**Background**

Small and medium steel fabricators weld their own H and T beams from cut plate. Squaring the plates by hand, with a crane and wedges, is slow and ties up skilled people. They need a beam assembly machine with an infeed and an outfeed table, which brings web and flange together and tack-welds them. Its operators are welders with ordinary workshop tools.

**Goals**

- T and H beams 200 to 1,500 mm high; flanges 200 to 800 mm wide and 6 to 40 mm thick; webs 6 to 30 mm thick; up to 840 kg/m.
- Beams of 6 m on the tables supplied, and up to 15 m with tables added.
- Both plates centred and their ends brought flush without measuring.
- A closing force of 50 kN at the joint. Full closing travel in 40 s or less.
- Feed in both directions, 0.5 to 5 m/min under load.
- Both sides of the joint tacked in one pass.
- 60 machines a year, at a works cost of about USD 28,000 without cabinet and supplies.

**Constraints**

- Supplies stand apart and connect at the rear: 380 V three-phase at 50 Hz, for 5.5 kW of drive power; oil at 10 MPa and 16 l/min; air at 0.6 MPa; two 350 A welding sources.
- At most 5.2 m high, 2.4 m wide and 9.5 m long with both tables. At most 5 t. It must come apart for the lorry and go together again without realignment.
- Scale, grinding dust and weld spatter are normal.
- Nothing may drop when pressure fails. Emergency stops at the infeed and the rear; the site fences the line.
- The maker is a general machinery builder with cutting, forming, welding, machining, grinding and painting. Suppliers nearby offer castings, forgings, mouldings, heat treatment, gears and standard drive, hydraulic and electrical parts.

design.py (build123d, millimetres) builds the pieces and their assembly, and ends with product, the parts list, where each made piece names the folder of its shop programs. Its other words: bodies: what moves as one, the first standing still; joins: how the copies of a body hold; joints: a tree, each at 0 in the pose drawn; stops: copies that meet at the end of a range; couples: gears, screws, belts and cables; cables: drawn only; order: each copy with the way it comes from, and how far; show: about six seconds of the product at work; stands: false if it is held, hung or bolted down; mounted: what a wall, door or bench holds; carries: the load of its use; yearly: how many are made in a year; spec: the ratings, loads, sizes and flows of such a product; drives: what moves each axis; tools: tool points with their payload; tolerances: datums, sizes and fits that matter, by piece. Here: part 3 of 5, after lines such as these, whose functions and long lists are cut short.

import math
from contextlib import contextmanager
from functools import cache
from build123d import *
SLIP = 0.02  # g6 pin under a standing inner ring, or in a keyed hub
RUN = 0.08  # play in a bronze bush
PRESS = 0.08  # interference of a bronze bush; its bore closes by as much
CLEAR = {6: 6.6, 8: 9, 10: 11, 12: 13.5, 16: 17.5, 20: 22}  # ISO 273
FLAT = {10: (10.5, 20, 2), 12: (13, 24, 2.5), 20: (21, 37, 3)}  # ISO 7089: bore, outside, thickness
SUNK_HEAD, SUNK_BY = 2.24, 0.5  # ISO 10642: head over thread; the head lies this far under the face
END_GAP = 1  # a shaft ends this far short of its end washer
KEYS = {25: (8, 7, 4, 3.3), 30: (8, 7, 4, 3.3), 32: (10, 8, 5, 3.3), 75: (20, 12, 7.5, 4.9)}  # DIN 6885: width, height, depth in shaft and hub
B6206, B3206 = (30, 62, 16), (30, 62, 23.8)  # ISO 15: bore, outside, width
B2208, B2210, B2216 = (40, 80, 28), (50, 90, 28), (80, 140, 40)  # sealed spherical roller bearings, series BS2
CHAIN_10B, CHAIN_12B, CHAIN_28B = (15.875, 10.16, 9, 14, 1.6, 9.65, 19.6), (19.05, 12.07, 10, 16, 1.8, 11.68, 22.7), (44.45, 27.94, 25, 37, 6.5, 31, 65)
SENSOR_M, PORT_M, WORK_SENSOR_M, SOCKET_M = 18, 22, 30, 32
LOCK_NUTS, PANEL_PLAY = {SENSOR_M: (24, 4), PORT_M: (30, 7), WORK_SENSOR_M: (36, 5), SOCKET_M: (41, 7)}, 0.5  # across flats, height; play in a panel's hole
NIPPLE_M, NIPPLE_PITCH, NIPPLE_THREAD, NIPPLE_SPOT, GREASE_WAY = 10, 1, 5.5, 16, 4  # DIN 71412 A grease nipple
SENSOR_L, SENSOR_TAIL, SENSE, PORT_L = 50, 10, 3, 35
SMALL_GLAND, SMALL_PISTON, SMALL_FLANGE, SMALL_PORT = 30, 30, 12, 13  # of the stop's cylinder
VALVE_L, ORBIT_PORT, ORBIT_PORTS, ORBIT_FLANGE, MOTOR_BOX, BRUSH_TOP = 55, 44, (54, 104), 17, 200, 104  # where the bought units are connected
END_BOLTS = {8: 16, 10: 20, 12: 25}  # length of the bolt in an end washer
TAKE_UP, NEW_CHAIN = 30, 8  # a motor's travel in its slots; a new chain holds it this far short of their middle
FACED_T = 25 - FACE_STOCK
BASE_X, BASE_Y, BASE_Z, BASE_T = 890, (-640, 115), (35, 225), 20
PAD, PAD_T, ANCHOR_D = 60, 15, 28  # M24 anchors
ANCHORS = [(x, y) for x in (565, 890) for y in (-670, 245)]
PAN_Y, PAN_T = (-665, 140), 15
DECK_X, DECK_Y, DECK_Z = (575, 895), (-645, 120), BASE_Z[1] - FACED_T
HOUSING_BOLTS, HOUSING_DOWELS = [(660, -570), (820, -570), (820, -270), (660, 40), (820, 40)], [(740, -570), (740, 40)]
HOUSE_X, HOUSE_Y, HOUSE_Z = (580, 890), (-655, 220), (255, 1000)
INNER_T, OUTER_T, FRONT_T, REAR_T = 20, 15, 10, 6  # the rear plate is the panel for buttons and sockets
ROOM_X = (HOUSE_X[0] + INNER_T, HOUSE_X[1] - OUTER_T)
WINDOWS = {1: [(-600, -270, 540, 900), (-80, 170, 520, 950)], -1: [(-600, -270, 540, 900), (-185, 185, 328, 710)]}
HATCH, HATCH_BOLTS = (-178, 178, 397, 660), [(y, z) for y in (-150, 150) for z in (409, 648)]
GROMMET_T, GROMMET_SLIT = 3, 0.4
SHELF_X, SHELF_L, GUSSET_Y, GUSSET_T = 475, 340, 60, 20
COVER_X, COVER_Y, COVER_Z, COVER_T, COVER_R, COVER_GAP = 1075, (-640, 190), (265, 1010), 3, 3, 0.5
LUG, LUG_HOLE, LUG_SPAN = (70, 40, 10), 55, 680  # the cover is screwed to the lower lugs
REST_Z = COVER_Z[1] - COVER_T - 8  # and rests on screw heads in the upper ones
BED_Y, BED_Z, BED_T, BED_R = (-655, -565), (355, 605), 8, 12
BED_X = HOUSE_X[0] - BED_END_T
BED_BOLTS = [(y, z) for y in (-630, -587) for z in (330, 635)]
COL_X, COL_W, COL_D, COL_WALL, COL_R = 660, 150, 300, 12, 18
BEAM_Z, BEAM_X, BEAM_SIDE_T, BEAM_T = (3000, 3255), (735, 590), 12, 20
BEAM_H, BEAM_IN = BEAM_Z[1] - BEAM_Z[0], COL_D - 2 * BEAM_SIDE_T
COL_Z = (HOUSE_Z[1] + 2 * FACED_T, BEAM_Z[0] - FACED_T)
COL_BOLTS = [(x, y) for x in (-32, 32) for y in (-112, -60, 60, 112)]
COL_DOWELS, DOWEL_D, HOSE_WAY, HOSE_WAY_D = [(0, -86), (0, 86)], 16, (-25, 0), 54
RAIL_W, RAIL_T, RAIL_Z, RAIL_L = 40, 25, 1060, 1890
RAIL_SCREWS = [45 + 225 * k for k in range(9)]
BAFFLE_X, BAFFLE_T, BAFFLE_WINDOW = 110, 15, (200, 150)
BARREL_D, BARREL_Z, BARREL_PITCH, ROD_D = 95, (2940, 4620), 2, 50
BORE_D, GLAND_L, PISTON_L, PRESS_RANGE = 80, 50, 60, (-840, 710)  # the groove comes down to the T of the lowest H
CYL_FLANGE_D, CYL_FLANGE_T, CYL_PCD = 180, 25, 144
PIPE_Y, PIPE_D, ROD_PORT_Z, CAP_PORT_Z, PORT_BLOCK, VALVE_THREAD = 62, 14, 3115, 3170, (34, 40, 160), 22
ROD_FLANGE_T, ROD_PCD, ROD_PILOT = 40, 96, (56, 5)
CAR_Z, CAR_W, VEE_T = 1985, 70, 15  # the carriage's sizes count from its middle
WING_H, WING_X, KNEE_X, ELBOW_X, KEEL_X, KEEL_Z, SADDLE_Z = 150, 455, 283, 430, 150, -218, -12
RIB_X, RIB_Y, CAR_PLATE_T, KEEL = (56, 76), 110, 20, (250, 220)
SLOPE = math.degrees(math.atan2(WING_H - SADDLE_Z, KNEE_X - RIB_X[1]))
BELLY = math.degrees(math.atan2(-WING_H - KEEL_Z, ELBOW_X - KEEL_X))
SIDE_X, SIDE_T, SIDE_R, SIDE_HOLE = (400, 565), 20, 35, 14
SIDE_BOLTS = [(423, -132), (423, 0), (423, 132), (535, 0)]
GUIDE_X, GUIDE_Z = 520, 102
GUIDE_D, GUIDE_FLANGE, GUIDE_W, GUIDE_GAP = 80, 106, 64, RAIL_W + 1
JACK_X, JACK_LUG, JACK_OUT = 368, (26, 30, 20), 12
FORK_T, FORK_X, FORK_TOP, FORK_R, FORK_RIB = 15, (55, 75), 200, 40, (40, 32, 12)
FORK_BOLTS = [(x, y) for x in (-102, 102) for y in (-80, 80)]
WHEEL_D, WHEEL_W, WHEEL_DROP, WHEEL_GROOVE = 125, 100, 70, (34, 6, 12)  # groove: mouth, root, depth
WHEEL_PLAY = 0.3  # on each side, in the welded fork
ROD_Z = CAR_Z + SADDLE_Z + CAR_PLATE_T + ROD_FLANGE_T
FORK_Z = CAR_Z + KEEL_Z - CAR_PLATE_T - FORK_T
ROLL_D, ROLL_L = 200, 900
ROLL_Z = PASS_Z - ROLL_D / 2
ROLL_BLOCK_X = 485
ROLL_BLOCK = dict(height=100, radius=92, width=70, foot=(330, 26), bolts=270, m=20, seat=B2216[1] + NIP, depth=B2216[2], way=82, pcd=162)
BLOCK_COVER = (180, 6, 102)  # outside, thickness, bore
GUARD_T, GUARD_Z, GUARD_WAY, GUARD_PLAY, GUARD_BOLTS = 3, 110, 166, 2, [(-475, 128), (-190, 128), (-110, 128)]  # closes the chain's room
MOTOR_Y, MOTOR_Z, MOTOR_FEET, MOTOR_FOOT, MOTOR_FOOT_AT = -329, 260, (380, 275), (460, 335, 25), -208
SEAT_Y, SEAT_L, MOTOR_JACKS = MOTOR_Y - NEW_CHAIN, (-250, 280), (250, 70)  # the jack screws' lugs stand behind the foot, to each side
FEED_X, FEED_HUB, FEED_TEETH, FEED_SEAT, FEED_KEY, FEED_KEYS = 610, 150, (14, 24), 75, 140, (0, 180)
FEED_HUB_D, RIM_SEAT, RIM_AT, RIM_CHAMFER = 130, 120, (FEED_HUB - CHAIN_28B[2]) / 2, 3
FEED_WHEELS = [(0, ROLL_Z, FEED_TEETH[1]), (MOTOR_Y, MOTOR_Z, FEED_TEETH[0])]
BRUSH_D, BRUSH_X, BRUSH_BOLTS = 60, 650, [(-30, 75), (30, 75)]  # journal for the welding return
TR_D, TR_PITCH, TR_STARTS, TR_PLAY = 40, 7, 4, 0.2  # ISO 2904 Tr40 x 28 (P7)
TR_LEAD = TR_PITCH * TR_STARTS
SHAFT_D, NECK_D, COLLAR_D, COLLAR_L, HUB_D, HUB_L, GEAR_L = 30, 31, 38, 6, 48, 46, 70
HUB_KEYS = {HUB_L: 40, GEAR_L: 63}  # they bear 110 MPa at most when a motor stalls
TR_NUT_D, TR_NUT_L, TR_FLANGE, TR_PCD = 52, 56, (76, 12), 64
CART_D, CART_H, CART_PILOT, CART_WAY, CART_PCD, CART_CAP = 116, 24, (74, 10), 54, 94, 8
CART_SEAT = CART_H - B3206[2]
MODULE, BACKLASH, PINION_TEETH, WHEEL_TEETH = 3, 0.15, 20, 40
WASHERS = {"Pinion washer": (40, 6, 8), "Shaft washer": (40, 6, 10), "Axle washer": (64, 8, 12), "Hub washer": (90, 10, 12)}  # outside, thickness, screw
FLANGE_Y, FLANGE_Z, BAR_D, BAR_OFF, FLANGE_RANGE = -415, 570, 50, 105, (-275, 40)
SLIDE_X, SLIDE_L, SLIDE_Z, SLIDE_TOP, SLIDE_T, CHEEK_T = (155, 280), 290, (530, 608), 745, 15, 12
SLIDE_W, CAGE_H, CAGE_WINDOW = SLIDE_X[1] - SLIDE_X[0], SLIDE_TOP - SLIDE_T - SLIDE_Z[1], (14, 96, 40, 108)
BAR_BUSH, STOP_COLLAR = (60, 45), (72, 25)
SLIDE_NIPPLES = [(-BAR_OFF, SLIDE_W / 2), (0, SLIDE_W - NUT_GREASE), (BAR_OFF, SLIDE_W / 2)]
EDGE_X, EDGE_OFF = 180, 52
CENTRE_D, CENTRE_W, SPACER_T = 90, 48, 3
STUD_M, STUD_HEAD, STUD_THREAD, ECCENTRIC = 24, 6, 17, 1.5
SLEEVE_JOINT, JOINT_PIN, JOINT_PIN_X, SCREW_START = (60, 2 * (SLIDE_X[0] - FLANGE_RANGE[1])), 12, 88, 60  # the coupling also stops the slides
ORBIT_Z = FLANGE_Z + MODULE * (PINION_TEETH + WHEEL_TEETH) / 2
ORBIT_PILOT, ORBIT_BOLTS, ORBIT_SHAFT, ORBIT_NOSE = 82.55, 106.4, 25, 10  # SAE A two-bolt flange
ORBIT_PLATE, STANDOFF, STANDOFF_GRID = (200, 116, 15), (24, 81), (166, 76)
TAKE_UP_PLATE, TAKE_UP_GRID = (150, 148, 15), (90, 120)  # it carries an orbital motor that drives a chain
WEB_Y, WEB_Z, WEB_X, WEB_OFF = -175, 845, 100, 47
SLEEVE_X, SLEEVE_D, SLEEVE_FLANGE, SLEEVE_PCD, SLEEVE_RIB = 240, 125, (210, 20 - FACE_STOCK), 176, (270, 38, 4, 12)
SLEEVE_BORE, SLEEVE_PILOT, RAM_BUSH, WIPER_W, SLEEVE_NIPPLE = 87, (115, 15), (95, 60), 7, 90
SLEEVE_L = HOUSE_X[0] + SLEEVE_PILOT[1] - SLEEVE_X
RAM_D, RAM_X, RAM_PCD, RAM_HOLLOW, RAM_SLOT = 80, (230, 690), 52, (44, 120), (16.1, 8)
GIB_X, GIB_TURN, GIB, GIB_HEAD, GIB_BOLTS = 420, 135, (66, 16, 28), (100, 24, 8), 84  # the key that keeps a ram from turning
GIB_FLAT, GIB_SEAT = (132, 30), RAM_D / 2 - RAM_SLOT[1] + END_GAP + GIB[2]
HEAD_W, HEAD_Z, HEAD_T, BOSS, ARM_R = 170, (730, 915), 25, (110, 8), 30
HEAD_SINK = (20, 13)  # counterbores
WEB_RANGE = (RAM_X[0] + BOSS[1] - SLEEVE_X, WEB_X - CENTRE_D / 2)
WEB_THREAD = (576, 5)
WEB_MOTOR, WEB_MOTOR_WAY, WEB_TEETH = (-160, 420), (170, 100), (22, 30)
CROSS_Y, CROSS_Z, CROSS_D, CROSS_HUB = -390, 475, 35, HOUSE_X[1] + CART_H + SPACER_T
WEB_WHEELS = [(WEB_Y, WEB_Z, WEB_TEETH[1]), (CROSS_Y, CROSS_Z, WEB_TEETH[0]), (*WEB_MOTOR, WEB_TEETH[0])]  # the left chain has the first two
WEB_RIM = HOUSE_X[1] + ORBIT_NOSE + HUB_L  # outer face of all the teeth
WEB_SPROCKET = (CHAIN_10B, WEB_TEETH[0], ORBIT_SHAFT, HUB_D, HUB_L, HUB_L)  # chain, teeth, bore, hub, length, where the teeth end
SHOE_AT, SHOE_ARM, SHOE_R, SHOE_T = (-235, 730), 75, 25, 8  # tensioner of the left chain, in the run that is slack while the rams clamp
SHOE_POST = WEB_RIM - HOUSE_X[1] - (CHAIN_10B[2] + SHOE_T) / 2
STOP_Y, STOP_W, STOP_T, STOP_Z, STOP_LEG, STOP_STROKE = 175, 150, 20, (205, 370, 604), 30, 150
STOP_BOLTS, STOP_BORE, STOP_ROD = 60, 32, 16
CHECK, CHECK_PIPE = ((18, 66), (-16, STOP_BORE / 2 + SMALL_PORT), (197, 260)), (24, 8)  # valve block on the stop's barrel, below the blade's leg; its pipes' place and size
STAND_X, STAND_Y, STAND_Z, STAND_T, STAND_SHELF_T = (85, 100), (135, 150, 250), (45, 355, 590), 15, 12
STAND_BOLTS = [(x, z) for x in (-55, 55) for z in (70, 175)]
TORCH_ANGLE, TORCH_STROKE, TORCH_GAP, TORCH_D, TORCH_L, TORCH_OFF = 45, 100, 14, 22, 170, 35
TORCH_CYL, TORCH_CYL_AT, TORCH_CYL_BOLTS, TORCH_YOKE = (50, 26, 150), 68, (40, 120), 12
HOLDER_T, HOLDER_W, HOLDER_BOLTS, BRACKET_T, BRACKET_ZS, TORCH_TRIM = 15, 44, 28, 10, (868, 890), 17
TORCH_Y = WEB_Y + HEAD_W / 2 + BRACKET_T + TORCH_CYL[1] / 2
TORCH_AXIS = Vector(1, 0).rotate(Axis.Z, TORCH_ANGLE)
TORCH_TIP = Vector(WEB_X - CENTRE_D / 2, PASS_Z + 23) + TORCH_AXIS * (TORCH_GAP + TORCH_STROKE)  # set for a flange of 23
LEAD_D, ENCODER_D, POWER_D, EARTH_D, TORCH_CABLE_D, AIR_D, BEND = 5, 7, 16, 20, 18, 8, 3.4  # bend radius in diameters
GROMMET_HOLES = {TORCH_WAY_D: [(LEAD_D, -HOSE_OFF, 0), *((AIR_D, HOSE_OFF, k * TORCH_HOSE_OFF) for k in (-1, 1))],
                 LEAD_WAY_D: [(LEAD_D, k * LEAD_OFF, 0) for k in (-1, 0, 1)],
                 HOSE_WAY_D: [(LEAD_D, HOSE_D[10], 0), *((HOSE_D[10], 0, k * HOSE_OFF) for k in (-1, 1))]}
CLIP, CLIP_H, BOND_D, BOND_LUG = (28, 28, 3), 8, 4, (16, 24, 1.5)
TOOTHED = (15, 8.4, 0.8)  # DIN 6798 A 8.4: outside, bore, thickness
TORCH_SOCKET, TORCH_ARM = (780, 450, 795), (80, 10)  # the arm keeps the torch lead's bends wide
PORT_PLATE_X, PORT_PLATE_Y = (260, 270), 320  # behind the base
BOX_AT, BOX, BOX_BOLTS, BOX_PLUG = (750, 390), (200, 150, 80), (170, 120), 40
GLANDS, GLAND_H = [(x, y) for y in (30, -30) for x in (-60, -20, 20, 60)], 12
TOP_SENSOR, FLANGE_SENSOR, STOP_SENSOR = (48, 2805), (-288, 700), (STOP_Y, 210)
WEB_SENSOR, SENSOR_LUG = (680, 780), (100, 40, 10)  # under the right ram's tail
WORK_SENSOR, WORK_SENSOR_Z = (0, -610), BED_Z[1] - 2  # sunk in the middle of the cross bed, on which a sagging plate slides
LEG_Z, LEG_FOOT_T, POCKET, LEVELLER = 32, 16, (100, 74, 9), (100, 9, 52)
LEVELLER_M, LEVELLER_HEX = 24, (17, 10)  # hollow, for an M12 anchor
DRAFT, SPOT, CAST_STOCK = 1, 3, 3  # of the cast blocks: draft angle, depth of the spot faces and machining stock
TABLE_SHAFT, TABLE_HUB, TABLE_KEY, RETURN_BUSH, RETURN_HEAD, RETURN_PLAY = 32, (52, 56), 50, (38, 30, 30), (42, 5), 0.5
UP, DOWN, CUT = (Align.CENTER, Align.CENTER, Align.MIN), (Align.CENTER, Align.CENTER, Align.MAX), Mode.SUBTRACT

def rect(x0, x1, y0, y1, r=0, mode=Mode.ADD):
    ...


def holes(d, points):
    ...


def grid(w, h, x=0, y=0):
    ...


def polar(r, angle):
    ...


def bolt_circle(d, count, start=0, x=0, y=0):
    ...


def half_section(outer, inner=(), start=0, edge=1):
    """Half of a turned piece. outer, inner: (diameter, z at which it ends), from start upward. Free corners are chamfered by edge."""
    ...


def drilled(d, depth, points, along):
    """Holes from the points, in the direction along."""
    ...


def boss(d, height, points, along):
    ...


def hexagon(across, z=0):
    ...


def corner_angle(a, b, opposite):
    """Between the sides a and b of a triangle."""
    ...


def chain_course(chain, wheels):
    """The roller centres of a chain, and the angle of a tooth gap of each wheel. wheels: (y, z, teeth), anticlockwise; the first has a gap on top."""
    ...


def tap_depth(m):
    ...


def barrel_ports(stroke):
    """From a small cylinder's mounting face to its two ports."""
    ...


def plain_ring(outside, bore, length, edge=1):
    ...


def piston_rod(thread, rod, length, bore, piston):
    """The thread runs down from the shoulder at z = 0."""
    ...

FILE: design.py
def small_barrel(bore, rod, stroke, flange, bolts):
    """A cylinder with a front flange on z = 0."""
    length = SMALL_GLAND + SMALL_PISTON + stroke + 20
    with BuildPart() as part:
        Box(*flange, SMALL_FLANGE, align=UP)
        Cylinder(bore / 2 + 5, length, align=UP)
        revolve(half_section([(rod + RUN, SMALL_GLAND), (bore, SMALL_GLAND + SMALL_PISTON + stroke)], edge=0), mode=CUT)
        drilled(CLEAR[8], SMALL_FLANGE, [(x, y, 0) for x, y in bolts], (0, 0, 1))
        boss(18, SMALL_PORT - 1, [(0, bore / 2 + 1, z) for z in barrel_ports(stroke)], (0, 1, 0))
    return part.part


def make_stop_barrel():
    """With a check valve on the cap end's port, which pressure at the rod end opens through a pipe."""
    (u, d), (rod_end, cap_end) = CHECK_PIPE, barrel_ports(STOP_STROKE)
    with BuildPart() as part:
        add(small_barrel(STOP_BORE, STOP_ROD, STOP_STROKE, (78, 44), [(k * STOP_BOLTS / 2, 0) for k in (-1, 1)]))
        with Locations(tuple(sum(ends) / 2 for ends in CHECK)):
            Box(*(b - a for a, b in CHECK))
        with Locations((u, u, rod_end)):
            Box(12, 10, 12)
        boss(d, u, [(0, u, rod_end), (0, u, cap_end)], (1, 0, 0))
        boss(d, CHECK[2][0] + 5 - rod_end, [(u, u, rod_end)], (0, 0, 1))
    return part.part


def make_stop_rod():
    return piston_rod((12, 16), STOP_ROD, STOP_Z[1] - BED_Z[0] + SMALL_GLAND + STOP_STROKE, STOP_BORE, SMALL_PISTON)


def make_torch_cylinder():
    """Twin-rod air cylinder; the rods leave at z = 0."""
    with BuildPart() as part:
        Box(*TORCH_CYL, align=UP)
        drilled(8 + RUN, 15, [(k * HOLDER_BOLTS / 2, 0, 0) for k in (-1, 1)], (0, 0, 1))
        drilled(16, TORCH_STROKE + 20, [(k * HOLDER_BOLTS / 2, 0, 15) for k in (-1, 1)], (0, 0, 1))
        drilled(CLEAR[6], TORCH_CYL[1], [(0, TORCH_CYL[1] / 2, z) for z in TORCH_CYL_BOLTS], (0, -1, 0))
        boss(12, 7, [(HOLDER_BOLTS / 2, 1 - TORCH_CYL[1] / 2, 25 + TORCH_STROKE)], (0, -1, 0))  # lock, over the drawn-back piston
    return part.part


def make_torch_rods():
    with BuildPart() as part:
        with Locations((0, 0, -END_GAP)):
            Box(HOLDER_W, TORCH_CYL[1] - 2, TORCH_YOKE, align=DOWN)
        boss(8, TORCH_STROKE + 20, [(k * HOLDER_BOLTS / 2, 0, -END_GAP) for k in (-1, 1)], (0, 0, 1))
        boss(16 - RUN, 20, [(k * HOLDER_BOLTS / 2, 0, 15 + TORCH_STROKE) for k in (-1, 1)], (0, 0, 1))
        drilled(6, TORCH_YOKE - 1, [(k * HOLDER_BOLTS / 2, 0, -END_GAP - TORCH_YOKE) for k in (-1, 1)], (0, 0, 1))
    return part.part


def make_torch():
    with BuildPart() as part:
        Cone(6, TORCH_D / 2 - 1, 20, align=UP)
        revolve(half_section([(TORCH_D - 2, 32), (TORCH_D, TORCH_L)], start=20, edge=0))
        drilled(9, 6, [(0, 0, 0)], (0, 0, 1))
    return part.part


def make_wiper(seat, rod):
    return plain_ring(seat + 0.2, rod - 0.6, WIPER_W, 0.5)


def make_grommet(d):
    """In a wall it has a lip behind; in a column's end it is a plug through both plates. Its slits take leads and hoses with their ends on."""
    shank = [(d + 0.3, FACED_T + BEAM_T)] if d == HOSE_WAY_D else [(d + 0.3, INNER_T), (d + 2, INNER_T + GROMMET_T)]
    with BuildPart() as part:
        revolve(half_section([(d + 12, 0), *shank], start=-GROMMET_T))
        for cable, x, y in GROMMET_HOLES[d]:
            with Locations(Location((x, y), math.degrees(math.atan2(y, x)))):
                Hole((cable + 1) / 2)
                Box(d, GROMMET_SLIT, 2 * d, align=(Align.MIN, Align.CENTER, Align.CENTER), mode=CUT)
    return part.part


def make_cable_clip():
    """A base with its tie; the lead runs along X."""
    with BuildPart() as part:
        Box(*CLIP, align=UP)
        with BuildSketch(Plane.YZ), Locations((0, CLIP_H)):
            Circle(CLIP_H - 2)
            Circle((LEAD_D + 1) / 2, mode=CUT)
        extrude(amount=2.5, both=True)
    return part.part


def make_earth_lug():
    """The barrel for the wire lies on +X."""
    d, length, t = BOND_LUG
    with BuildPart() as part:
        Cylinder(d / 2, t, align=UP)
        Box(length, d / 2, t, align=(Align.MIN, Align.CENTER, Align.MIN))
        Hole(CLEAR[8] / 2)
        boss(BOND_D + 2, 10, [(length, 0, BOND_D)], (-1, 0, 0))
    return part.part


def make_toothed_washer():
    return plain_ring(*TOOTHED, 0)


def make_grease_nipple():
    with BuildPart() as part:
        revolve(half_section([(NIPPLE_M, 1), (5, 6), (6.5, 10)], start=-NIPPLE_THREAD, edge=0.5))
        extrude(hexagon(11), 3)
    return part.part


def make_earth_brush():
    """Sprung brush in its holder; the origin is on the journal's axis at the wall."""
    with BuildPart() as part:
        with BuildSketch():
            rect(-42, 42, 62, 88, 3)
            holes(CLEAR[8], BRUSH_BOLTS)
        extrude(amount=8)
        with Locations((0, BRUSH_TOP - 34, 4)):
            Box(36, 68, 42, align=UP)
        with Locations((0, BRUSH_D / 2 + 5, 10)):
            Box(25, 10, 32, align=UP)
    return part.part


def make_sensor(m):
    """The face is at z = 0; the lead leaves at the back."""
    with BuildPart() as part:
        revolve(half_section([(10, -SENSOR_L), (m, 0)], start=-SENSOR_L - SENSOR_TAIL))
    return part.part


def make_lock_nut(m):
    with BuildPart() as part:
        extrude(hexagon(LOCK_NUTS[m][0]), LOCK_NUTS[m][1])
        Hole(m / 2)
    return part.part


def make_hose_coupling():
    with BuildPart() as part:
        revolve(half_section([(PORT_M, 5), (18, 26), (15, 30), (18, 42)], start=-PORT_L))
        extrude(hexagon(27), 10)
    return part.part


def make_socket(m):
    with BuildPart() as part:
        revolve(half_section([(m, 0), (m + 14, 8), (m + 6, 34)], [(0, 14), (m - 4, 34)], -PORT_L))
    return part.part


def make_stop_button():
    with BuildPart() as part:
        revolve(half_section([(PORT_M, 0), (30, 10), (18, 18), (40, 32)], start=-PORT_L, edge=3))
    return part.part


def make_terminal_box():
    """The control plug passes through the wall below z = 0."""
    with BuildPart() as part:
        with BuildSketch():
            RectangleRounded(*BOX[:2], 8)
        extrude(amount=BOX[2])
        Cylinder(BOX_PLUG / 2, 40, align=DOWN)
        boss(16, GLAND_H, [(x, y, BOX[2]) for x, y in GLANDS], (0, 0, 1))
        drilled(6, tap_depth(6), [(x, y, 0) for x, y in grid(*BOX_BOLTS)], (0, 0, 1))
    return part.part


def make_levelling_foot():
    d, t, height = LEVELLER
    with BuildPart() as part:
        revolve(half_section([(d, t), (LEVELLER_M, height)], edge=2))
        extrude(hexagon(LEVELLER_HEX[0], height), LEVELLER_HEX[1])
        Hole(CLEAR[12] / 2)
    return part.part


def make_return_bush():
    return plain_ring(RETURN_BUSH[0] + PRESS / 2, *RETURN_BUSH[1:], 0.5)


# Where each copy stands, what it moves with, and the order of assembly

X, Y, Z = Vector(1, 0, 0), Vector(0, 1, 0), Vector(0, 0, 1)
SIDES = {1: "right", -1: "left"}
PLACES, BODIES, JOINS, JOINTS, COUPLES, STOPS, STEPS = {}, {"frame": []}, [], [], [], [], [[]]


def at(point, z=Z, x=None):
    return Location(Plane(origin=point, x_dir=x if x is not None else (Z if abs(z.X) > 0.5 else X), z_dir=z))


def upright(s, x0, x1, y=0, z=ROLL_Z):
    """A plate along the line on side s, from x0 to x1 out of the middle."""
    return at((x0 if s > 0 else -x1, y, z), X, Y)


def level(s, x, y, z0, z1):
    """A level plate; the left one is the right one turned over."""
    return at((s * x, y, z0 if s > 0 else z1), Z * s, X * s)


def across(s, x, y0, y1, z):
    """A plate across the line; the left one is the right one turned round."""
    return at((s * x, y1 if s > 0 else y0, z), Y * -s, X * s)


def axis_of(place):
    return Plane(place).z_dir


def spoke(angle):
    """A direction about X, from +Y toward +Z."""
    return Vector(0, *polar(1, angle))


def put(name, place, body="frame"):
    PLACES.setdefault(name, []).append(place)
    copy = f"{name}-{len(PLACES[name])}"
    BODIES.setdefault(body, []).append(copy)
    return copy


def fit(copies, way=None, travel=100, then=(), **more):
    """One step of the order; then: further moves of the way out."""
    moves = {"path": [way * travel, *then]} if then else {} if way is None else {"from": way, "travel": travel}
    STEPS[-1].append({"put": [copies] if isinstance(copies, str) else list(copies), **moves, **more})
    return copies

@contextmanager
def aside(name, way=None, travel=100, **more):
    """A group that is built on the bench and then fitted as one."""
    STEPS.append([])
    yield
    steps = STEPS.pop()
    STEPS[-1].append({"group": name, "steps": steps})
    fit("@" + name, way, travel, **more)


def join(copy, other, how):
    JOINS.append([copy, other, how])
    return copy


def weld(name, place, to, way, body="frame", travel=100):
    copy = fit(put(name, place, body), way, travel)
    for other in to:
        join(copy, other, "weld")
    return copy


def screws(name, place, points, z, body="frame", then=()):
    """Screws along the Z of place, with their heads on z."""
    return fit([put(name, place * Pos(x, y, z), body) for x, y in points], axis_of(place), int(name.rpartition("x")[2]) + 5, then)


def washer_screws(name, m, place, points, z, body="frame", then=()):
    """Screws on plain washers, over slots and wide holes."""
    fit([put(f"Washer M{m}", place * Pos(x, y, z), body) for x, y in points], axis_of(place), 20, then)
    screws(name, place, points, z + FLAT[m][2], body, then)


def by_window(spot):
    """The way from a spot in a housing out through the nearest window."""
    s = int(math.copysign(1, spot.X))
    y0, y1, z0, z1 = min(WINDOWS[s], key=lambda w: abs(w[0] + w[1] - 2 * spot.Y))
    mouth = Vector(s * (ROOM_X[1] - 75), min(max(spot.Y, y0 + 60), y1 - 60), min(max(spot.Z, z0 + 90), z1 - 90)) - spot
    return [move for move in (X * mouth.X, Vector(0, mouth.Y, mouth.Z), X * (300 * s)) if move.length > 1]


def housing_screws(name, place, points):
    """Screws that are brought into their housing one by one."""
    for point in points:
        screws(name, place, [point], 0, then=by_window((place * Pos(*point, 60)).position))


def joint(name, kind, on, point, axis, **more):
    JOINTS.append({"name": name, "type": kind, "on": on, "moves": name, "at": point, "axis": axis, **more})


def stroke(name, on, point, axis, ends, rod, barrel):
    joint(name, "slide", on, point, axis, range=ends)
    STOPS.extend({"joint": name, "at": end, "between": [rod, barrel]} for end in ends)


def bearing(size, place, inner, outer, way, travel=60, then=()):
    return fit([put(f"Bearing {size} inner", place, inner), put(f"Bearing {size} outer", place, outer)], way, travel, then)


def key(shaft, d, length, z, body, then=None):
    width, height, depth, _ = KEYS[d]
    fit(put(f"Key {width}x{height}x{length}", shaft * Pos(d / 2 - depth, 0, z), body), Plane(shaft).x_dir, depth + 1, [axis_of(shaft) * math.copysign(300, z)] if then is None else then)


def lock_end(washer, place, z, body, then=()):
    """An end washer and its bolt."""
    _, t, m = WASHERS[washer]
    fit(put(washer, place * Pos(0, 0, z), body), axis_of(place), 20, then)
    screws(f"Lock bolt M{m}x{END_BOLTS[m]}", place, [(0, 0)], z + t, body, then)


def cartridge(place, shaft, then=()):
    """A 3206 bearing in its flanged cartridge, with the cap."""
    way = axis_of(place)
    fit(put("Cartridge", place), way, 180, then)
    bearing("3206", place * Pos(0, 0, CART_SEAT), shaft, "frame", way, 170, then)
    fit(put("Cartridge cap", place * Pos(0, 0, CART_H)), way, 150, then)
    screws("Hex bolt M10x45", place, bolt_circle(CART_PCD, 4, 45), CART_H + CART_CAP, then=then)


def free_roller(name, place, on, width, size, bearing_width, spacers, way, travel):
    """A roller with a bearing pressed into each end, and spacers between the inner rings."""
    body, z = f"{name.lower()} {len(PLACES.get(name, [])) + 1}", axis_of(place)
    with aside(body, way, travel):
        roller = fit(put(name, place, body))
        for start, side in ((0, -z), (width - bearing_width, z)):
            join(bearing(size, place * Pos(0, 0, start), on, body, side)[1], roller, "press")
            for k, spacer in enumerate(spacers if start == 0 else ()):
                fit(put(spacer, place * Pos(0, 0, bearing_width + k * (width - 2 * bearing_width) / len(spacers)), on), z, width)
    joint(body, "hinge", on, place.position, z)


def chain_motor(motor, shaft, sprocket, sizes, key_length, face, way, gap, body):
    """An orbital motor on its tension plate, with its sprocket; the shaft points along way. It is pushed toward y = 0 to tension its chain."""
    flange, hub, (_, _, bore, _, length, _) = at(face, way, Y), at(Vector(face) + way * ORBIT_NOSE, way, spoke(gap)), sizes
    with aside(body, X, 200):
        fit([put(motor, flange), put(shaft, hub, body)])
        fit(put("Tension plate", flange), way)
        screws("Cap screw M12x30", flange * Rot(180, 0, 0), bolt_circle(ORBIT_BOLTS, 2), ORBIT_FLANGE)
        key(hub, bore, key_length, length / 2, body)
        wheel = fit(put(sprocket, hub, body), way)
        lock_end("Pinion washer", hub, length, body)
    washer_screws("Hex bolt M10x30", 10, at(face, X, Y), grid(*TAKE_UP_GRID, NEW_CHAIN * -math.copysign(1, face[1])), TAKE_UP_PLATE[2] * (way.X > 0))
    joint(body, "hinge", "frame", hub.position, way)
    return wheel


def motor_jack(k):
    return at((k * MOTOR_JACKS[1] - FEED_X - MOTOR_FOOT_AT, SEAT_Y + MOTOR_JACKS[0], BASE_Z[0] + MOTOR_FOOT[2]), Y, Z)


def lay_base():
    pan = fit(put("Base pan", Pos(0, 0, BASE_Z[0] - PAN_T)))
    soles = {s: weld("Base sole", level(s, COL_X, 0, PAD_T, BASE_Z[0]), [pan], X * s) for s in SIDES}
    for s in SIDES:
        for x, y in ANCHORS:
            weld("Base pad", Pos(s * x, y, 0), [soles[s]], Y * math.copysign(1, y))
    seat = weld("Motor seat", at((-FEED_X - MOTOR_FOOT_AT, SEAT_Y, BASE_Z[0]), Z, Y), [pan], Z)
    for k in (-1, 1):
        weld("Jack lug", motor_jack(k), [seat], Z)
    walls = [weld(name, across(1, 0, y, y + BASE_T, BASE_Z[0]), [pan, *soles.values()], Z) for name, y in (("Base front", BASE_Y[0]), ("Base rear", BASE_Y[1] - BASE_T))]
    for s in SIDES:
        webs = [weld(name, upright(s, x, x + BASE_T, 0, BASE_Z[0]), [*walls, soles[s]], Z, travel=200) for name, x in (("Base web", ROOM_X[0]), ("Base end", BASE_X - BASE_T))]
        weld(f"Base deck {SIDES[s]}", Pos(s * COL_X, 0, DECK_Z), walls + webs, Z)
        weld("Base rib", upright(s, STAND_X[1] - BASE_T, STAND_X[1], 0, BASE_Z[0]), [pan, *walls], Z, travel=200)
    weld("Port plate", upright(1, *PORT_PLATE_X, BASE_Y[1], BASE_Z[0]), [pan, walls[1]], Y)


def feed_sprocket(rim, hub, keys, body, travel):
    for turn in keys:
        key(hub * Rot(0, 0, turn), FEED_SEAT, FEED_KEY, FEED_HUB / 2, body)
    with aside(f"{body} sprocket", -X, travel):
        weld(rim, hub * Pos(0, 0, RIM_AT), [fit(put("Sprocket hub", hub, body))], -X, body)
    lock_end("Hub washer", hub, FEED_HUB, body)


def lay_gearmotor():
    """Its foot screws are tightened once the jack screws have tensioned the chain."""
    nose = (-FEED_X, MOTOR_Y, MOTOR_Z)
    shaft = at(nose, -X, spoke(chain_course(CHAIN_28B, FEED_WHEELS)[1][1]))
    with aside("feed drive", Z, 500):
        fit([put("Gearmotor", at(nose, -X, -Y)), put("Gearmotor shaft", shaft, "feed motor")])
        fit(put("Chain guard", upright(-1, ROOM_X[0] - GUARD_T, ROOM_X[0], MOTOR_Y, MOTOR_Z)), -X, 180)
        feed_sprocket("Motor sprocket", shaft, FEED_KEYS[:1], "feed motor", 160)
    for k in (-1, 1):
        washer_screws("Cap screw M20x50", 20, PLACES["Motor seat"][0], [p for p in grid(*MOTOR_FEET) if k * p[0] > 0], 2 * MOTOR_FOOT[2], then=[Y * (20 * k), Z * 400])
    for k in (-1, 1):
        fit(put("Thin nut M12", motor_jack(k) * Pos(JACK_OUT, 0, JACK_LUG[2])), Z, 200)
        screws("Hex bolt M12x70", motor_jack(k), [(JACK_OUT, 0)], NEW_CHAIN + MOTOR_FOOT[0] / 2 - MOTOR_JACKS[0] + 70, then=[Z * 200])
    screws("Cap screw M8x12", at((-ROOM_X[0], 0, 0), X, Y), GUARD_BOLTS, GUARD_T)
    joint("feed motor", "hinge", "frame", nose, -X)


def lay_housing(s, way, travel):
    """It is faced and bored after welding, and dowelled to its deck."""
    side, shelf_z = SIDES[s], ROLL_Z - ROLL_BLOCK["height"]
    with aside(f"{side} housing", way, travel):
        floor = fit(put(f"Housing floor {side}", Pos(s * COL_X, 0, BASE_Z[1])))
        inner = weld(f"Inner wall {side}", upright(s, HOUSE_X[0], ROOM_X[0]), [floor], Z)
        gussets = [weld("Shelf gusset", across(s, HOUSE_X[0], y - GUSSET_T / 2, y + GUSSET_T / 2, HOUSE_Z[0]), [floor, inner], X * -s) for y in (-GUSSET_Y, GUSSET_Y)]
        weld("Bearing shelf", at((s * HOUSE_X[0], 0, shelf_z - FACED_T), Z, X * s), [inner, *gussets], X * -s)
        if s > 0:
            weld("Switch lug", Pos(ROOM_X[0], WEB_Y, WEB_SENSOR[1]), [inner], X)
        ends = [weld(name, across(s, COL_X, y, y + t, ROLL_Z), [floor, inner], X * s, travel=350)
                for name, y, t in (("Housing front", HOUSE_Y[0], FRONT_T), (f"Housing rear {side}", HOUSE_Y[1] - REAR_T, REAR_T))]
        roof = weld(f"Housing roof {side}", Pos(s * COL_X, 0, HOUSE_Z[1]), [inner, *ends], Z)
        weld("Socket arm", upright(s, TORCH_SOCKET[0] - TORCH_ARM[1], *TORCH_SOCKET), ends[1:], Y)
        outer = weld(f"Outer wall {side}", upright(s, ROOM_X[1], HOUSE_X[1]), [floor, roof, *ends], X * s)
        for z, row in ((COVER_Z[0] + COVER_T, (-1, 0, 1)), (REST_Z - LUG[2], (-1, 1))):
            for k in row:
                weld("Cover lug", level(s, HOUSE_X[1], (sum(COVER_Y) + k * LUG_SPAN) / 2, z, z + LUG[2]), [outer], X * s)
    for x, y in HOUSING_DOWELS:
        join(fit(put("Dowel 16x40", Pos(s * x, y, BASE_Z[1] - 20)), Z, 60, by_window(Vector(s * x, y, HOUSE_Z[0] + 30))), f"Base deck {side}-1", "press")
    housing_screws("Cap screw M20x50", Pos(0, 0, HOUSE_Z[0]), [(s * x, y) for x, y in HOUSING_BOLTS])


def block_place(s, x, y, z):
    return at((s * x, y, z), X * s, Y * s)


def block_bolts(name, block, x, y, z):
    points = [(s * (x + block["width"] / 2), y + k * block["bolts"] / 2) for s in SIDES for k in (-1, 1)]
    screws(name, Pos(0, 0, z), points, block["foot"][1] - block["height"] - SPOT)


def lay_drive_roller():
    with aside("drive roller", path=[Z * 10, X * -1600]):
        barrel = fit(put("Drive roller", at((-ROLL_L / 2, 0, ROLL_Z), X), "feed"))
        journals = {s: weld(name, at((s * ROLL_L / 2, 0, ROLL_Z), X * s), [barrel], X * s, "feed") for s, name in ((1, "Brush journal"), (-1, "Drive journal"))}
        for s in SIDES:
            block = block_place(s, ROLL_BLOCK_X, 0, ROLL_Z)
            fit(put("Block cover", block * Pos(0, 0, -BLOCK_COVER[1])), X * s, 300)
            join(bearing("22216", block * Pos(0, 0, ROLL_BLOCK["depth"] - B2216[2]), "feed", "frame", X * s, 300)[0], journals[s], "press")
            fit(put("Roller block", block), X * s, 300)
            fit(put("Grease nipple", Pos(s * (ROLL_BLOCK_X + ROLL_BLOCK["depth"] / 2), 0, ROLL_Z + ROLL_BLOCK["radius"] - SPOT)), Z, 20)
            for point in bolt_circle(ROLL_BLOCK["pcd"], 4, 45):
                spot = block * Rot(180, 0, 0) * Pos(*point, BLOCK_COVER[1])
                fit(put("Hex bolt M8x16", spot), X * -s, 17, [Z * math.copysign(80, spot.position.Z - ROLL_Z)])
    joint("feed", "hinge", "frame", (0, 0, ROLL_Z), -X)


def lay_feed_chain():
    block_bolts("Hex bolt M20x45", ROLL_BLOCK, ROLL_BLOCK_X, 0, ROLL_Z)
    fit(put("Wall hatch", upright(-1, ROOM_X[0], ROOM_X[0] + GUARD_T)), -X, 400)
    screws("Cap screw M8x12", at((-ROOM_X[0], 0, 0), -X, -Y), HATCH_BOLTS, GUARD_T)
    feed_sprocket("Sprocket rim", at((-FEED_X, 0, ROLL_Z), -X), FEED_KEYS, "feed", 400)
    fit(put("Feed chain", at((-FEED_X - FEED_HUB / 2, 0, 0), X, Y)), in_place="threaded")
    COUPLES.append({"follows": "feed motor", "drive": "feed", "between": ["Motor sprocket-1", "Sprocket rim-1"], "belt": "Feed chain-1"})


def centring_roller(stud, place, grip, lock, body, way, travel):
    """Roller, spacer, eccentric stud, its nut, and the set screw that keeps its trim."""
    z = axis_of(place)
    fit(put("Roller spacer", place * Pos(ECCENTRIC, 0, 0), body), way, travel)
    free_roller("Centring roller", place * Pos(ECCENTRIC, 0, SPACER_T), body, CENTRE_W, "6206", B6206[2], ["Bearing spacer"], way, travel)
    fit(put(stud, place, body), z, 340)
    fit(put("Thin nut M24", place * Pos(0, 0, -grip - STUD_M / 2), body), -z, 30)
    screws("Set screw M8x10", at(place.position - z * lock, X * -math.copysign(1, place.position.X)), [(0, 0)], (STUD_M - SLIP) / 2 + 10, body)


def lay_flange_slide(s):
    body = f"flange {SIDES[s]}"
    place = at((s * SLIDE_X[0], FLANGE_Y, FLANGE_Z), X * s)
    block = fit(put("Slide body", place, body))
    wall = weld("Slide wall", upright(s, SLIDE_X[1] - SLIDE_T, SLIDE_X[1], FLANGE_Y, SLIDE_Z[1]), [block], Z, body)
    cheeks = [weld("Slide cheek", across(s, SLIDE_X[0], y, y + CHEEK_T, SLIDE_Z[1]), [block, wall], Z, body, 150) for y in (FLANGE_Y - SLIDE_L / 2, FLANGE_Y + SLIDE_L / 2 - CHEEK_T)]
    top = weld("Slide top", level(s, EDGE_X, FLANGE_Y, SLIDE_TOP - SLIDE_T, SLIDE_TOP), [wall, *cheeks], Z, body)
    weld("Post socket", Pos(s * EDGE_X, FLANGE_Y + EDGE_OFF, SLIDE_TOP), [top], Z, body)
    for name, deep, length in (("Bar bush", WIPER_W, BAR_BUSH[1]), ("Bar wiper", 0, WIPER_W)):
        for z, way in ((deep, -s), (SLIDE_W - deep - length, s)):
            fit([join(put(name, place * Pos(0, k * BAR_OFF, z), body), block, "press") for k in (-1, 1)], X * way)
    fit([put("Grease nipple", at((s * (SLIDE_X[0] + z), FLANGE_Y + y, SLIDE_Z[0]), -Z), body) for y, z in SLIDE_NIPPLES], -Z, 20)
    for stud, k in (("Flange stud", -1), ("Roller post", 1)):
        centring_roller(stud, at((s * EDGE_X, FLANGE_Y + k * EDGE_OFF, SLIDE_Z[1]), Z, Y * k), SLIDE_Z[1] - SLIDE_Z[0], SLIDE_Z[1] - FLANGE_Z, body, X * -s, 120)
    nut = fit(put(f"Lead nut {SIDES[s]}", place * Pos(0, 0, SLIDE_W + TR_FLANGE[1] - TR_NUT_L), body), X * s)
    screws("Cap screw M6x20", place, bolt_circle(TR_PCD, 4, 45), SLIDE_W + TR_FLANGE[1], body)
    screw = fit(put(f"Flange screw {SIDES[s]}", at((s * SCREW_START, FLANGE_Y, FLANGE_Z), X * s), "flange screw"), X * s, 300, lead=-s * TR_LEAD, at=(0, FLANGE_Y, FLANGE_Z))
    joint(body, "slide", "frame", place.position, X * -s, range=FLANGE_RANGE)
    return block, nut, screw


def lay_flange_slides():
    middle, parts = at((0, FLANGE_Y, FLANGE_Z), X), {}
    with aside("flange centring", X, 150):
        coupling = fit(put("Screw coupling", middle, "flange screw"))
        for s in SIDES:
            with aside(f"{SIDES[s]} slide", X * s, 80):
                parts[s] = lay_flange_slide(s)
        fit([join(put("Dowel 12x60", Pos(s * JOINT_PIN_X, FLANGE_Y, FLANGE_Z - SLEEVE_JOINT[0] / 2), "flange screw"), coupling, "press") for s in SIDES], Z)
        fit(put("Guide bar", at((0, FLANGE_Y - BAR_OFF, FLANGE_Z), X)), X, 1000)
        fit(put("Guide bar", at((0, FLANGE_Y + BAR_OFF, FLANGE_Z), X)), X, 1000)
        for s in SIDES:
            for y in (FLANGE_Y - BAR_OFF, FLANGE_Y + BAR_OFF):  # the collars hold the bars between the housings, and stop the slides
                collar = fit(put("Stop collar", at((s * (HOUSE_X[0] - STOP_COLLAR[1]), y, FLANGE_Z), X * s)), X * s)
                screws("Set screw M8x10", Pos(s * (HOUSE_X[0] - STOP_COLLAR[1] / 2), y, FLANGE_Z), [(0, 0)], BAR_D / 2 + 10)
            STOPS.extend({"joint": f"flange {SIDES[s]}", "at": end, "between": [parts[s][0], other]} for end, other in zip(FLANGE_RANGE, (collar, coupling)))
    joint("flange screw", "hinge", "frame", middle.position, X)
    COUPLES.append({"follows": "flange screw", "drive": "flange right", "ratio": -360 / TR_LEAD, "between": [parts[1][2], parts[1][1]], "left": True, "starts": TR_STARTS})
    COUPLES.append({"follows": "flange left", "drive": "flange screw", "ratio": -TR_LEAD / 360, "between": parts[-1][1:], "starts": TR_STARTS})


def lay_flange_drive():
    window = {s: [X * (40 * s), Z * 130, X * (400 * s)] for s in SIDES}
    for s in SIDES:
        cartridge(at((s * ROOM_X[0], FLANGE_Y, FLANGE_Z), X * s), "flange screw", window[s])
    hub = at((ROOM_X[0] + CART_H, FLANGE_Y, FLANGE_Z), X)
    key(hub, SHAFT_D, HUB_KEYS[GEAR_L], GEAR_L / 2, "flange screw", window[1])
    fit(put("Screw gear", hub, "flange screw"), X, GEAR_L, window[1])
    lock_end("Shaft washer", hub, GEAR_L, "flange screw", window[1])
    wall = at((ROOM_X[0], FLANGE_Y, ORBIT_Z), X, Y)
    face = wall.position + X * (STANDOFF[1] + ORBIT_PLATE[2])
    fit([put("Standoff", wall * Pos(*p)) for p in grid(*STANDOFF_GRID)], X, 400)
    fit(put("Motor plate", wall * Pos(0, 0, STANDOFF[1])), X, 400)
    screws("Cap screw M10x110", wall, grid(*STANDOFF_GRID), STANDOFF[1] + ORBIT_PLATE[2])
    shaft = at(face - X * ORBIT_NOSE, -X) * Rot(0, 0, 180 / PINION_TEETH)
    with aside("flange drive", X, 400):
        fit([put("Orbital motor", at(face, -X, Y)), put("Orbital shaft", shaft, "flange motor")])
        key(shaft, ORBIT_SHAFT, HUB_KEYS[HUB_L], HUB_L / 2, "flange motor")
        fit(put("Motor pinion", shaft, "flange motor"), -X)
        lock_end("Pinion washer", shaft, HUB_L, "flange motor")
    screws("Cap screw M12x30", at(face, X, Y), bolt_circle(ORBIT_BOLTS, 2), ORBIT_FLANGE, then=[X * 300])
    joint("flange motor", "hinge", "frame", face, X)
    COUPLES.append({"follows": "flange motor", "drive": "flange screw", "ratio": -WHEEL_TEETH / PINION_TEETH, "between": ["Motor pinion-1", "Screw gear-1"]})


def torch_place(s, u, y=TORCH_Y):
    """On the torch's slope, u back from its tip; X points along the feed."""
    spot = TORCH_TIP + TORCH_AXIS * u
    return at((s * spot.X, y, spot.Y), Vector(s * TORCH_AXIS.X, 0, TORCH_AXIS.Y), Y)


def lay_torch(s):
    head, body, edge = f"web {SIDES[s]}", f"torch {SIDES[s]}", WEB_Y + HEAD_W / 2
    fit(put("Torch bracket", across(s, TORCH_TIP.X, edge, edge + BRACKET_T, TORCH_TIP.Y), head), Y)
    washer_screws("Cap screw M10x25", 10, at((s * (RAM_X[0] - HEAD_T / 2), edge, 0), Y, Z), [(z, 0) for z in BRACKET_ZS], BRACKET_T, head)
    place = torch_place(s, TORCH_CYL_AT) * Rot(0, 0, 90)
    holder, back = torch_place(s, TORCH_CYL_AT - END_GAP - TORCH_YOKE - HOLDER_T), axis_of(place)
    with aside(f"{SIDES[s]} torch slide", Y):
        barrel, rods = fit([put("Torch cylinder", place, head), put("Torch rods", place, body)])
        fit(put("Torch holder", holder, body), -back)
        screws("Cap screw M6x25", holder * Rot(180, 0, 0), [(0, k * HOLDER_BOLTS / 2) for k in (-1, 1)], 0, body)
    screws("Cap screw M6x35", at(place.position, Y, back), [(u, 0) for u in TORCH_CYL_BOLTS], TORCH_CYL[1] / 2, head)
    fit(put("Torch", torch_place(s, 0, TORCH_Y + TORCH_OFF), body), back)
    screws("Set screw M8x10", holder * Pos(TORCH_OFF, 0, HOLDER_T / 2) * Rot(0, 90, 0), [(0, 0)], TORCH_D / 2 + 10, body)
    stroke(body, head, place.position, -back, (0, TORCH_STROKE), rods, barrel)


def lay_web_ram(s):
    side, out, keyed = SIDES[s], X * s, spoke(90 - GIB_TURN)
    body, turning = f"web {side}", f"web screw {side}"
    on_axis = lambda x, toward=Z: at((s * x, WEB_Y, WEB_Z), out, toward)
    with aside(f"{side} ram", path=[out * -150, Z * 300]):
        sleeve = fit(put("Ram sleeve", on_axis(SLEEVE_X, keyed)))
        flange = weld("Sleeve flange", on_axis(HOUSE_X[0] - SLEEVE_FLANGE[1]), [sleeve], out)
        for way in (Y, Z, -Y, -Z):
            foot = Vector(s * (HOUSE_X[0] - SLEEVE_FLANGE[1] - SLEEVE_RIB[0]), WEB_Y, WEB_Z) + way * (SLEEVE_D / 2)
            weld("Sleeve rib", at(foot, out.cross(way), out) * Pos(0, 0, -SLEEVE_RIB[3] / 2), [sleeve, flange], way)
        for x, way in ((SLEEVE_X + WIPER_W, -out), (SLEEVE_X + SLEEVE_L - RAM_BUSH[1], out)):
            join(fit(put("Ram bush", on_axis(x)), way), sleeve, "press")
        join(fit(put("Wiper", on_axis(SLEEVE_X)), -out), sleeve, "press")
        fit(put("Web ram", on_axis(RAM_X[0], keyed), body), -out, 480)
        gib = at(on_axis(GIB_X).position + keyed * GIB_SEAT, keyed)
        fit(put("Guide key", gib * Rot(180, 0, 0)), keyed, 40)
        screws("Cap screw M6x20", gib, bolt_circle(GIB_BOLTS, 2), GIB_HEAD[2])
        fit(put("Grease nipple", at(on_axis(SLEEVE_X + SLEEVE_NIPPLE).position + keyed * (SLEEVE_D / 2), keyed)), keyed, 20)
        nut = fit(put(f"Lead nut {side}", on_axis(RAM_X[1] + TR_FLANGE[1] - TR_NUT_L), body), out)
        screws("Cap screw M6x20", on_axis(RAM_X[1]), bolt_circle(TR_PCD, 4, 45), TR_FLANGE[1], body)
    screws("Cap screw M12x35", on_axis(HOUSE_X[0]) * Rot(180, 0, 0), bolt_circle(SLEEVE_PCD, 8, 22.5), SLEEVE_FLANGE[1], then=[out * -440, Z * 400])
    screw = fit(put(f"Web screw {side}", on_axis(WEB_THREAD[0]), turning), out, 330, lead=-s * TR_LEAD, at=(0, WEB_Y, WEB_Z))
    cartridge(on_axis(HOUSE_X[1]), turning)
    hub = on_axis(HOUSE_X[1] + CART_H)
    key(hub, SHAFT_D, HUB_KEYS[HUB_L], HUB_L / 2, turning)
    sprocket = fit(put("Screw sprocket", hub, turning), out)
    lock_end("Shaft washer", hub, HUB_L, turning)
    joint(body, "slide", "frame", (s * RAM_X[0], WEB_Y, WEB_Z), -out, range=WEB_RANGE)
    joint(turning, "hinge", "frame", hub.position, X)
    return nut, screw, sprocket


def lay_web_head(s):
    body, inward = f"web {SIDES[s]}", X * -s
    place = at((s * RAM_X[0], WEB_Y, WEB_Z), inward, Y * -s)
    with aside(f"{SIDES[s]} head", path=[inward * 40, Z * 300]):
        plate = fit(put("Head plate", place, body))
        ring = weld("Head boss", at(place.position, -inward), [plate], -inward, body)
        weld("Head arm", level(s, WEB_X, WEB_Y, HEAD_Z[0], HEAD_Z[0] + HEAD_T), [plate], inward, body)
        for k in (-1, 1):
            centring_roller("Web stud", at((s * WEB_X, WEB_Y + k * WEB_OFF, HEAD_Z[0]), -Z, Y * k), HEAD_T, HEAD_T / 2, body, -Z, 100)
    screws("Cap screw M12x30", place, bolt_circle(RAM_PCD, 4, 45), HEAD_T - HEAD_SINK[1], body, [inward * HEAD_T, Z * 300])
    ends = [ring, ring.replace("Head boss", "Ram sleeve")], ["Centring roller-5", "Centring roller-7"][::s]
    STOPS.extend({"joint": body, "at": end, "between": pair} for end, pair in zip(WEB_RANGE, ends))


def lay_chain_shoe():
    """The shoe is swung out until it bears on a roller, and clamped."""
    reach = SHOE_R + CHAIN_10B[1] / 2
    rollers = [p - SHOE_AT for p in chain_course(CHAIN_10B, WEB_WHEELS[:2])[0]]
    swing = max(math.degrees(math.atan(p.Y / p.X)) + corner_angle(p.length, SHOE_ARM, reach) for p in rollers if p.X < -reach and p.length < SHOE_ARM + reach)
    post = at((-HOUSE_X[1], *SHOE_AT), -X, -spoke(swing))
    fit(put("Shoe post", post), -X)
    fit(put("Chain shoe", post * Pos(0, 0, SHOE_POST)), Y, 10, [X * -100])
    washer_screws("Cap screw M10x70", 10, post, [(0, 0)], SHOE_POST + SHOE_T)


def lay_web_drive(rams):
    """The motor's chain turns the right screw and the cross shaft, which turns the left screw."""
    _, cross_gap, motor_gap = chain_course(CHAIN_10B, WEB_WHEELS)[1]
    shaft, sprockets, chains = at((0, CROSS_Y, CROSS_Z), X, spoke(cross_gap)), {}, {}
    fit(put("Cross shaft right", shaft, "cross shaft"), X, 1000)
    coupling = fit(put("Screw coupling", shaft, "cross shaft"), -X, 60, [Y * -400])
    fit(put("Cross shaft left", shaft * Rot(180, 0, 0), "cross shaft"), -X, 1000)
    pins = [shaft * Pos(-SLEEVE_JOINT[0] / 2, 0, s * JOINT_PIN_X) * Rot(0, 90, 0) for s in SIDES]
    fit([join(put("Dowel 12x60", pin, "cross shaft"), coupling, "press") for pin in pins], spoke(cross_gap), 62, [Y * -300])
    for s in SIDES:
        hub = at((s * CROSS_HUB, CROSS_Y, CROSS_Z), X * s, spoke(cross_gap))
        cartridge(at((s * HOUSE_X[1], CROSS_Y, CROSS_Z), X * s), "cross shaft")
        if s > 0:
            fit(put("Roller spacer", hub * Pos(0, 0, -SPACER_T), "cross shaft"), X)
        key(hub, ORBIT_SHAFT, HUB_KEYS[HUB_L], HUB_L / 2, "cross shaft")
        sprockets[s] = fit(put("Shaft sprocket", hub, "cross shaft"), X * s)
        lock_end("Pinion washer", hub, HUB_L, "cross shaft")
    driver = chain_motor("Orbital motor", "Orbital shaft", "Web sprocket", WEB_SPROCKET, HUB_KEYS[HUB_L], (HOUSE_X[1], *WEB_MOTOR), X, motor_gap, "web motor")
    for s, name in ((1, "Web motor chain"), (-1, "Web chain")):
        chains[s] = fit(put(name, at((s * (WEB_RIM - CHAIN_10B[2] / 2), 0, 0), X, Y)), in_place="threaded")
    lay_chain_shoe()
    joint("cross shaft", "hinge", "frame", shaft.position, X)
    COUPLES.extend([
        {"follows": "web screw right", "drive": "web right", "ratio": -360 / TR_LEAD, "between": [rams[1][1], rams[1][0]], "left": True, "starts": TR_STARTS},
        {"follows": "cross shaft", "drive": "web screw right", "between": [sprockets[1], rams[1][2]], "belt": chains[1]},
        {"follows": "web motor", "drive": "web screw right", "between": [driver, rams[1][2]], "belt": chains[1]},
        {"follows": "web screw left", "drive": "cross shaft", "between": [rams[-1][2], sprockets[-1]], "belt": chains[-1]},
        {"follows": "web left", "drive": "web screw left", "ratio": -TR_LEAD / 360, "between": rams[-1][:2], "starts": TR_STARTS}])


def sensor(face, way, side, wall, then=(), name="Proximity switch", m=SENSOR_M):
    """A switch and its lock nut, which lies on the given side of the wall; wall: that face's coordinate."""
    fit(put(name, at(face, way)), way * side, 70, then)
    fit(put(f"Lock nut M{m}", at([wall if along else u for u, along in zip(face, way)], way * side)), way * side, 70, then)


def clips(on, z, points, along=X):
    fit([join(put("Cable clip", at((x, y, z), Z, along)), on, "glue") for x, y in points], Z, 30, [Y * 60] * (z > BASE_Z[1]))


def lay_cross_bed():
    with aside("cross bed", Z, 950):
        bed = fit(put("Cross bed", at((0, BED_Y[0], sum(BED_Z) / 2), Y)))
        for s in SIDES:
            weld("Bed end", upright(s, BED_X, HOUSE_X[0], BED_Y[0], BED_Z[0]), [bed], X * s)
        sensor((*WORK_SENSOR, WORK_SENSOR_Z), Z, -1, BED_Z[1] - BED_T, name="Work switch", m=WORK_SENSOR_M)
        clips(bed, BED_Z[0] + BED_T, [(x, WORK_SENSOR[1]) for x in (200, 400)])
    for s in SIDES:
        screws("Cap screw M16x35", at((s * BED_X, 0, 0), X * -s, Y * -s), [(-s * y, z) for y, z in BED_BOLTS], 0)


def lay_end_stop():
    barrel = at((0, STOP_Y, STAND_Z[1]), -Z, -X)
    with aside("end stop", Y, 200):
        foot = fit(put("Stand foot", across(1, 0, 0, STAND_Y[0], STAND_Z[0])))
        cheeks = [weld(f"Stand cheek {side}", upright(s, *STAND_X, STOP_Y, STAND_Z[0]), [foot], Y) for s, side in SIDES.items()]
        weld("Stand shelf", Pos(0, STOP_Y, STAND_Z[1]), cheeks, Y)
        weld("Stand top", Pos(0, STOP_Y, STAND_Z[2]), cheeks, Z)
        fit([put("Stop barrel", barrel), put("Stop rod", barrel * Pos(0, 0, STAND_Z[1] - STOP_Z[1]), "end stop")], -Z)
        for k in (-1, 1):  # from the rear, past the check valve's pipe
            screws("Cap screw M8x20", barrel, [(k * STOP_BOLTS / 2, 0)], SMALL_FLANGE, then=[X * (-20 * k), Y * 200])
        fit(put("Stop blade", across(1, 0, 0, STOP_Y + STOP_T / 2, STOP_Z[1]), "end stop"), Z, 420)  # it is the rod that is turned into the blade
        sensor((STOP_W / 2 + SENSE, *STOP_SENSOR), -X, -1, STAND_X[1])
    screws("Cap screw M16x40", at((0, STAND_Y[0], 0), Y, -X), STAND_BOLTS, 0)
    stroke("end stop", "frame", barrel.position, Z, (0, STOP_STROKE), "Stop rod-1", "Stop barrel-1")


def lay_column(s):
    place = at((s * COL_X, 0, COL_Z[0]), Z, X * s)
    with aside(f"{SIDES[s]} column", Z):
        foot = fit(put(f"Column foot {SIDES[s]}", Pos(s * COL_X, 0, COL_Z[0] - FACED_T)))
        tube = weld("Column", place, [foot], Z)
        head = weld("Column head", place * Pos(0, 0, COL_Z[1] - COL_Z[0]), [tube], Z)
        for plate, z, way in ((foot, -FACED_T, -Z), (head, BEAM_Z[0] - COL_Z[0], Z)):
            fit([join(put("Dowel 16x40", place * Pos(x, y, z - 20)), plate, "press") for x, y in COL_DOWELS], way)
        fit(put("Guide rail", place * Pos(-(COL_W + RAIL_T) / 2, 0, RAIL_Z - COL_Z[0])), X * -s)
        screws("Sunk screw M10x40", at((s * (COL_X - COL_W / 2), 0, RAIL_Z), X * -s), [(z, 0) for z in RAIL_SCREWS], RAIL_T - SUNK_BY)
        if s > 0:
            sensor((SIDE_X[1] + SENSE, *TOP_SENSOR), -X, 1, COL_X - COL_W / 2)
    housing_screws("Cap screw M20x45", at((s * COL_X, 0, HOUSE_Z[1]), -Z, X * s), COL_BOLTS)

def lay_press_wheel():
    axle = at((0, 0, FORK_Z - WHEEL_DROP), X)
    with aside("wheel bracket", -Z):
        plate = fit(put("Fork plate", at((0, 0, FORK_Z + FORK_T), -Z), "press"))
        for s in SIDES:
            cheek = weld("Fork cheek", upright(s, *FORK_X, 0, FORK_Z - WHEEL_DROP), [plate], -Z, "press")
            weld("Fork rib", across(s, FORK_X[1], -FORK_RIB[2] / 2, FORK_RIB[2] / 2, FORK_Z), [plate, cheek], X * s, "press")
        fit([put("Wheel spacer", at((s * WHEEL_W / 2, 0, FORK_Z - WHEEL_DROP), X * s), "press") for s in SIDES], -Z)
        free_roller("Press wheel", axle * Pos(0, 0, -WHEEL_W / 2), "press", WHEEL_W, "22208", B2208[2], ["Wheel tube"], -Z, 130)
        fit(put("Wheel axle", axle, "press"), X, 200)
        for s in SIDES:
            lock_end("Axle washer", at(axle.position, X * s), FORK_X[1] + WHEEL_PLAY, "press")
        screws("Set screw M8x10", at(axle.position, -Z), [(s * sum(FORK_X) / 2, 0) for s in SIDES], (B2208[0] - SLIP) / 2 + 10, "press")
    screws("Sunk screw M12x30", at((0, 0, FORK_Z), -Z), FORK_BOLTS, -SUNK_BY, "press")


def lay_carriage():
    half, middle = CAR_W / 2, Vector(0, 0, CAR_Z)
    with aside("carriage", Z, 1450):
        keel = fit(put("Keel plate", Pos(0, 0, CAR_Z + KEEL_Z - CAR_PLATE_T), "press"))
        vees = {1: weld("Vee plate", across(1, 0, 0, half, CAR_Z), [keel], Z, "press")}
        strips = []
        for s in SIDES:
            for name, x, z, angle, flip in (("Top strip", KNEE_X, WING_H, 0, 1), ("Slope strip", KNEE_X, WING_H, 180 + SLOPE, -1), ("Belly strip", KEEL_X, KEEL_Z, BELLY, -1)):
                u, w = polar(1, angle)
                strips.append(weld(name, at(middle + (s * x, 0, z), Y * (-s * flip), Vector(s * u, 0, w)), [vees[1]], -Y, "press"))
        vees[-1] = weld("Vee plate", across(1, 0, 0, VEE_T - half, CAR_Z), [keel, *strips], -Y, "press")
        ribs = [weld("Carriage rib", upright(s, *RIB_X, k * (RIB_Y + half) / 2, CAR_Z + (KEEL_Z + SADDLE_Z) / 2), [keel, vees[k]], Y * k, "press") for s in SIDES for k in vees]
        weld("Saddle plate", Pos(0, 0, CAR_Z + SADDLE_Z), [*vees.values(), *ribs], Z, "press", 200)
        for s in SIDES:
            for k in vees:
                for z in (-GUIDE_Z, GUIDE_Z):
                    weld("Jack lug", at(middle + (s * JACK_X, k * half, z), X * s, Y * k), [vees[k]], Y * k, "press")
        for s in SIDES:
            for k in vees:
                fit(put("Side plate", at(middle + (s * GUIDE_X, k * half, 0), Y * k, X * s), "press"), Y * k)
                washer_screws("Cap screw M12x35", 12, at(middle, Y * k, X * s), SIDE_BOLTS, half + SIDE_T, "press")
                jack = at(middle + (s * SIDE_X[0], k * (half + JACK_OUT), 0), X * -s)
                fit([put("Thin nut M12", jack * Pos(z, 0, SIDE_X[0] - JACK_X - JACK_LUG[2] - 6), "press") for z in (-GUIDE_Z, GUIDE_Z)], Y * k)
                screws("Hex bolt M12x35", jack, [(-GUIDE_Z, 0), (GUIDE_Z, 0)], 35, "press")
            for z in (-GUIDE_Z, GUIDE_Z):
                centre = middle + (s * GUIDE_X, 0, z)
                fit([put("Roller spacer", at(centre, Y * k) * Pos(0, 0, GUIDE_W / 2), "press") for k in vees], X * s)
                free_roller("Guide roller", at(centre, Y) * Pos(0, 0, -GUIDE_W / 2), "press", GUIDE_W, "6206", B6206[2], ["Bearing spacer"] * 2, X * s, 120)
                fit(put("Guide pin", at(centre, Y), "press"), -Y, 160)
                for k in vees:
                    fit(put("Ring nut", at(centre, Y * k) * Pos(0, 0, half + SIDE_T), "press"), Y * k, 40)
        lay_press_wheel()


def lay_crossbeam():
    with aside("crossbeam", Z, 1100):
        bottom = fit(put("Beam bottom", Pos(0, 0, BEAM_Z[0])))
        baffles = [weld("Beam baffle", upright(s, BAFFLE_X, BAFFLE_X + BAFFLE_T, 0, sum(BEAM_Z) / 2), [bottom], Z) for s in SIDES]
        top = weld("Beam top", Pos(0, 0, BEAM_Z[1] - BEAM_T), baffles, Z)
        for k, name in ((-1, "Beam side"), (1, "Beam rear")):
            weld(name, at((0, k * BEAM_IN / 2, BEAM_Z[0]), Y * k, X * -k), [bottom, top], Y * k)
        fit([put("Press barrel", Pos(0, 0, BARREL_Z[0])), put("Press rod", Pos(0, 0, ROD_Z), "press")], Z, 1300)
        screws("Cap screw M16x30", Pos(0, 0, BEAM_Z[1]), bolt_circle(CYL_PCD, 6), CYL_FLANGE_T - 14)
        fit(put("Barrel nut", Pos(0, 0, BARREL_Z[0]) * Rot(0, 0, 30)), -Z, 1050)
        fit(put("Holding valve", at((PORT_BLOCK[0] / 2, PIPE_Y, ROD_PORT_Z), X)), X, VALVE_THREAD + 1, [Y * 45, X * -20, Y * 150])
        fit(put("Rod flange", Pos(0, 0, ROD_Z - ROD_FLANGE_T), "press"), -Z)
    for s in SIDES:
        screws("Cap screw M20x45", Pos(s * COL_X, 0, BEAM_Z[0]), COL_BOLTS, BEAM_T)
    for point in bolt_circle(ROD_PCD, 4):
        screws("Cap screw M12x55", Pos(0, 0, ROD_Z), [point], 0, "press", [Y * (300 if point[1] > 1 else -300)])
    stroke("press", "frame", (0, 0, ROD_Z), Z, PRESS_RANGE, "Press rod-1", "Press barrel-1")
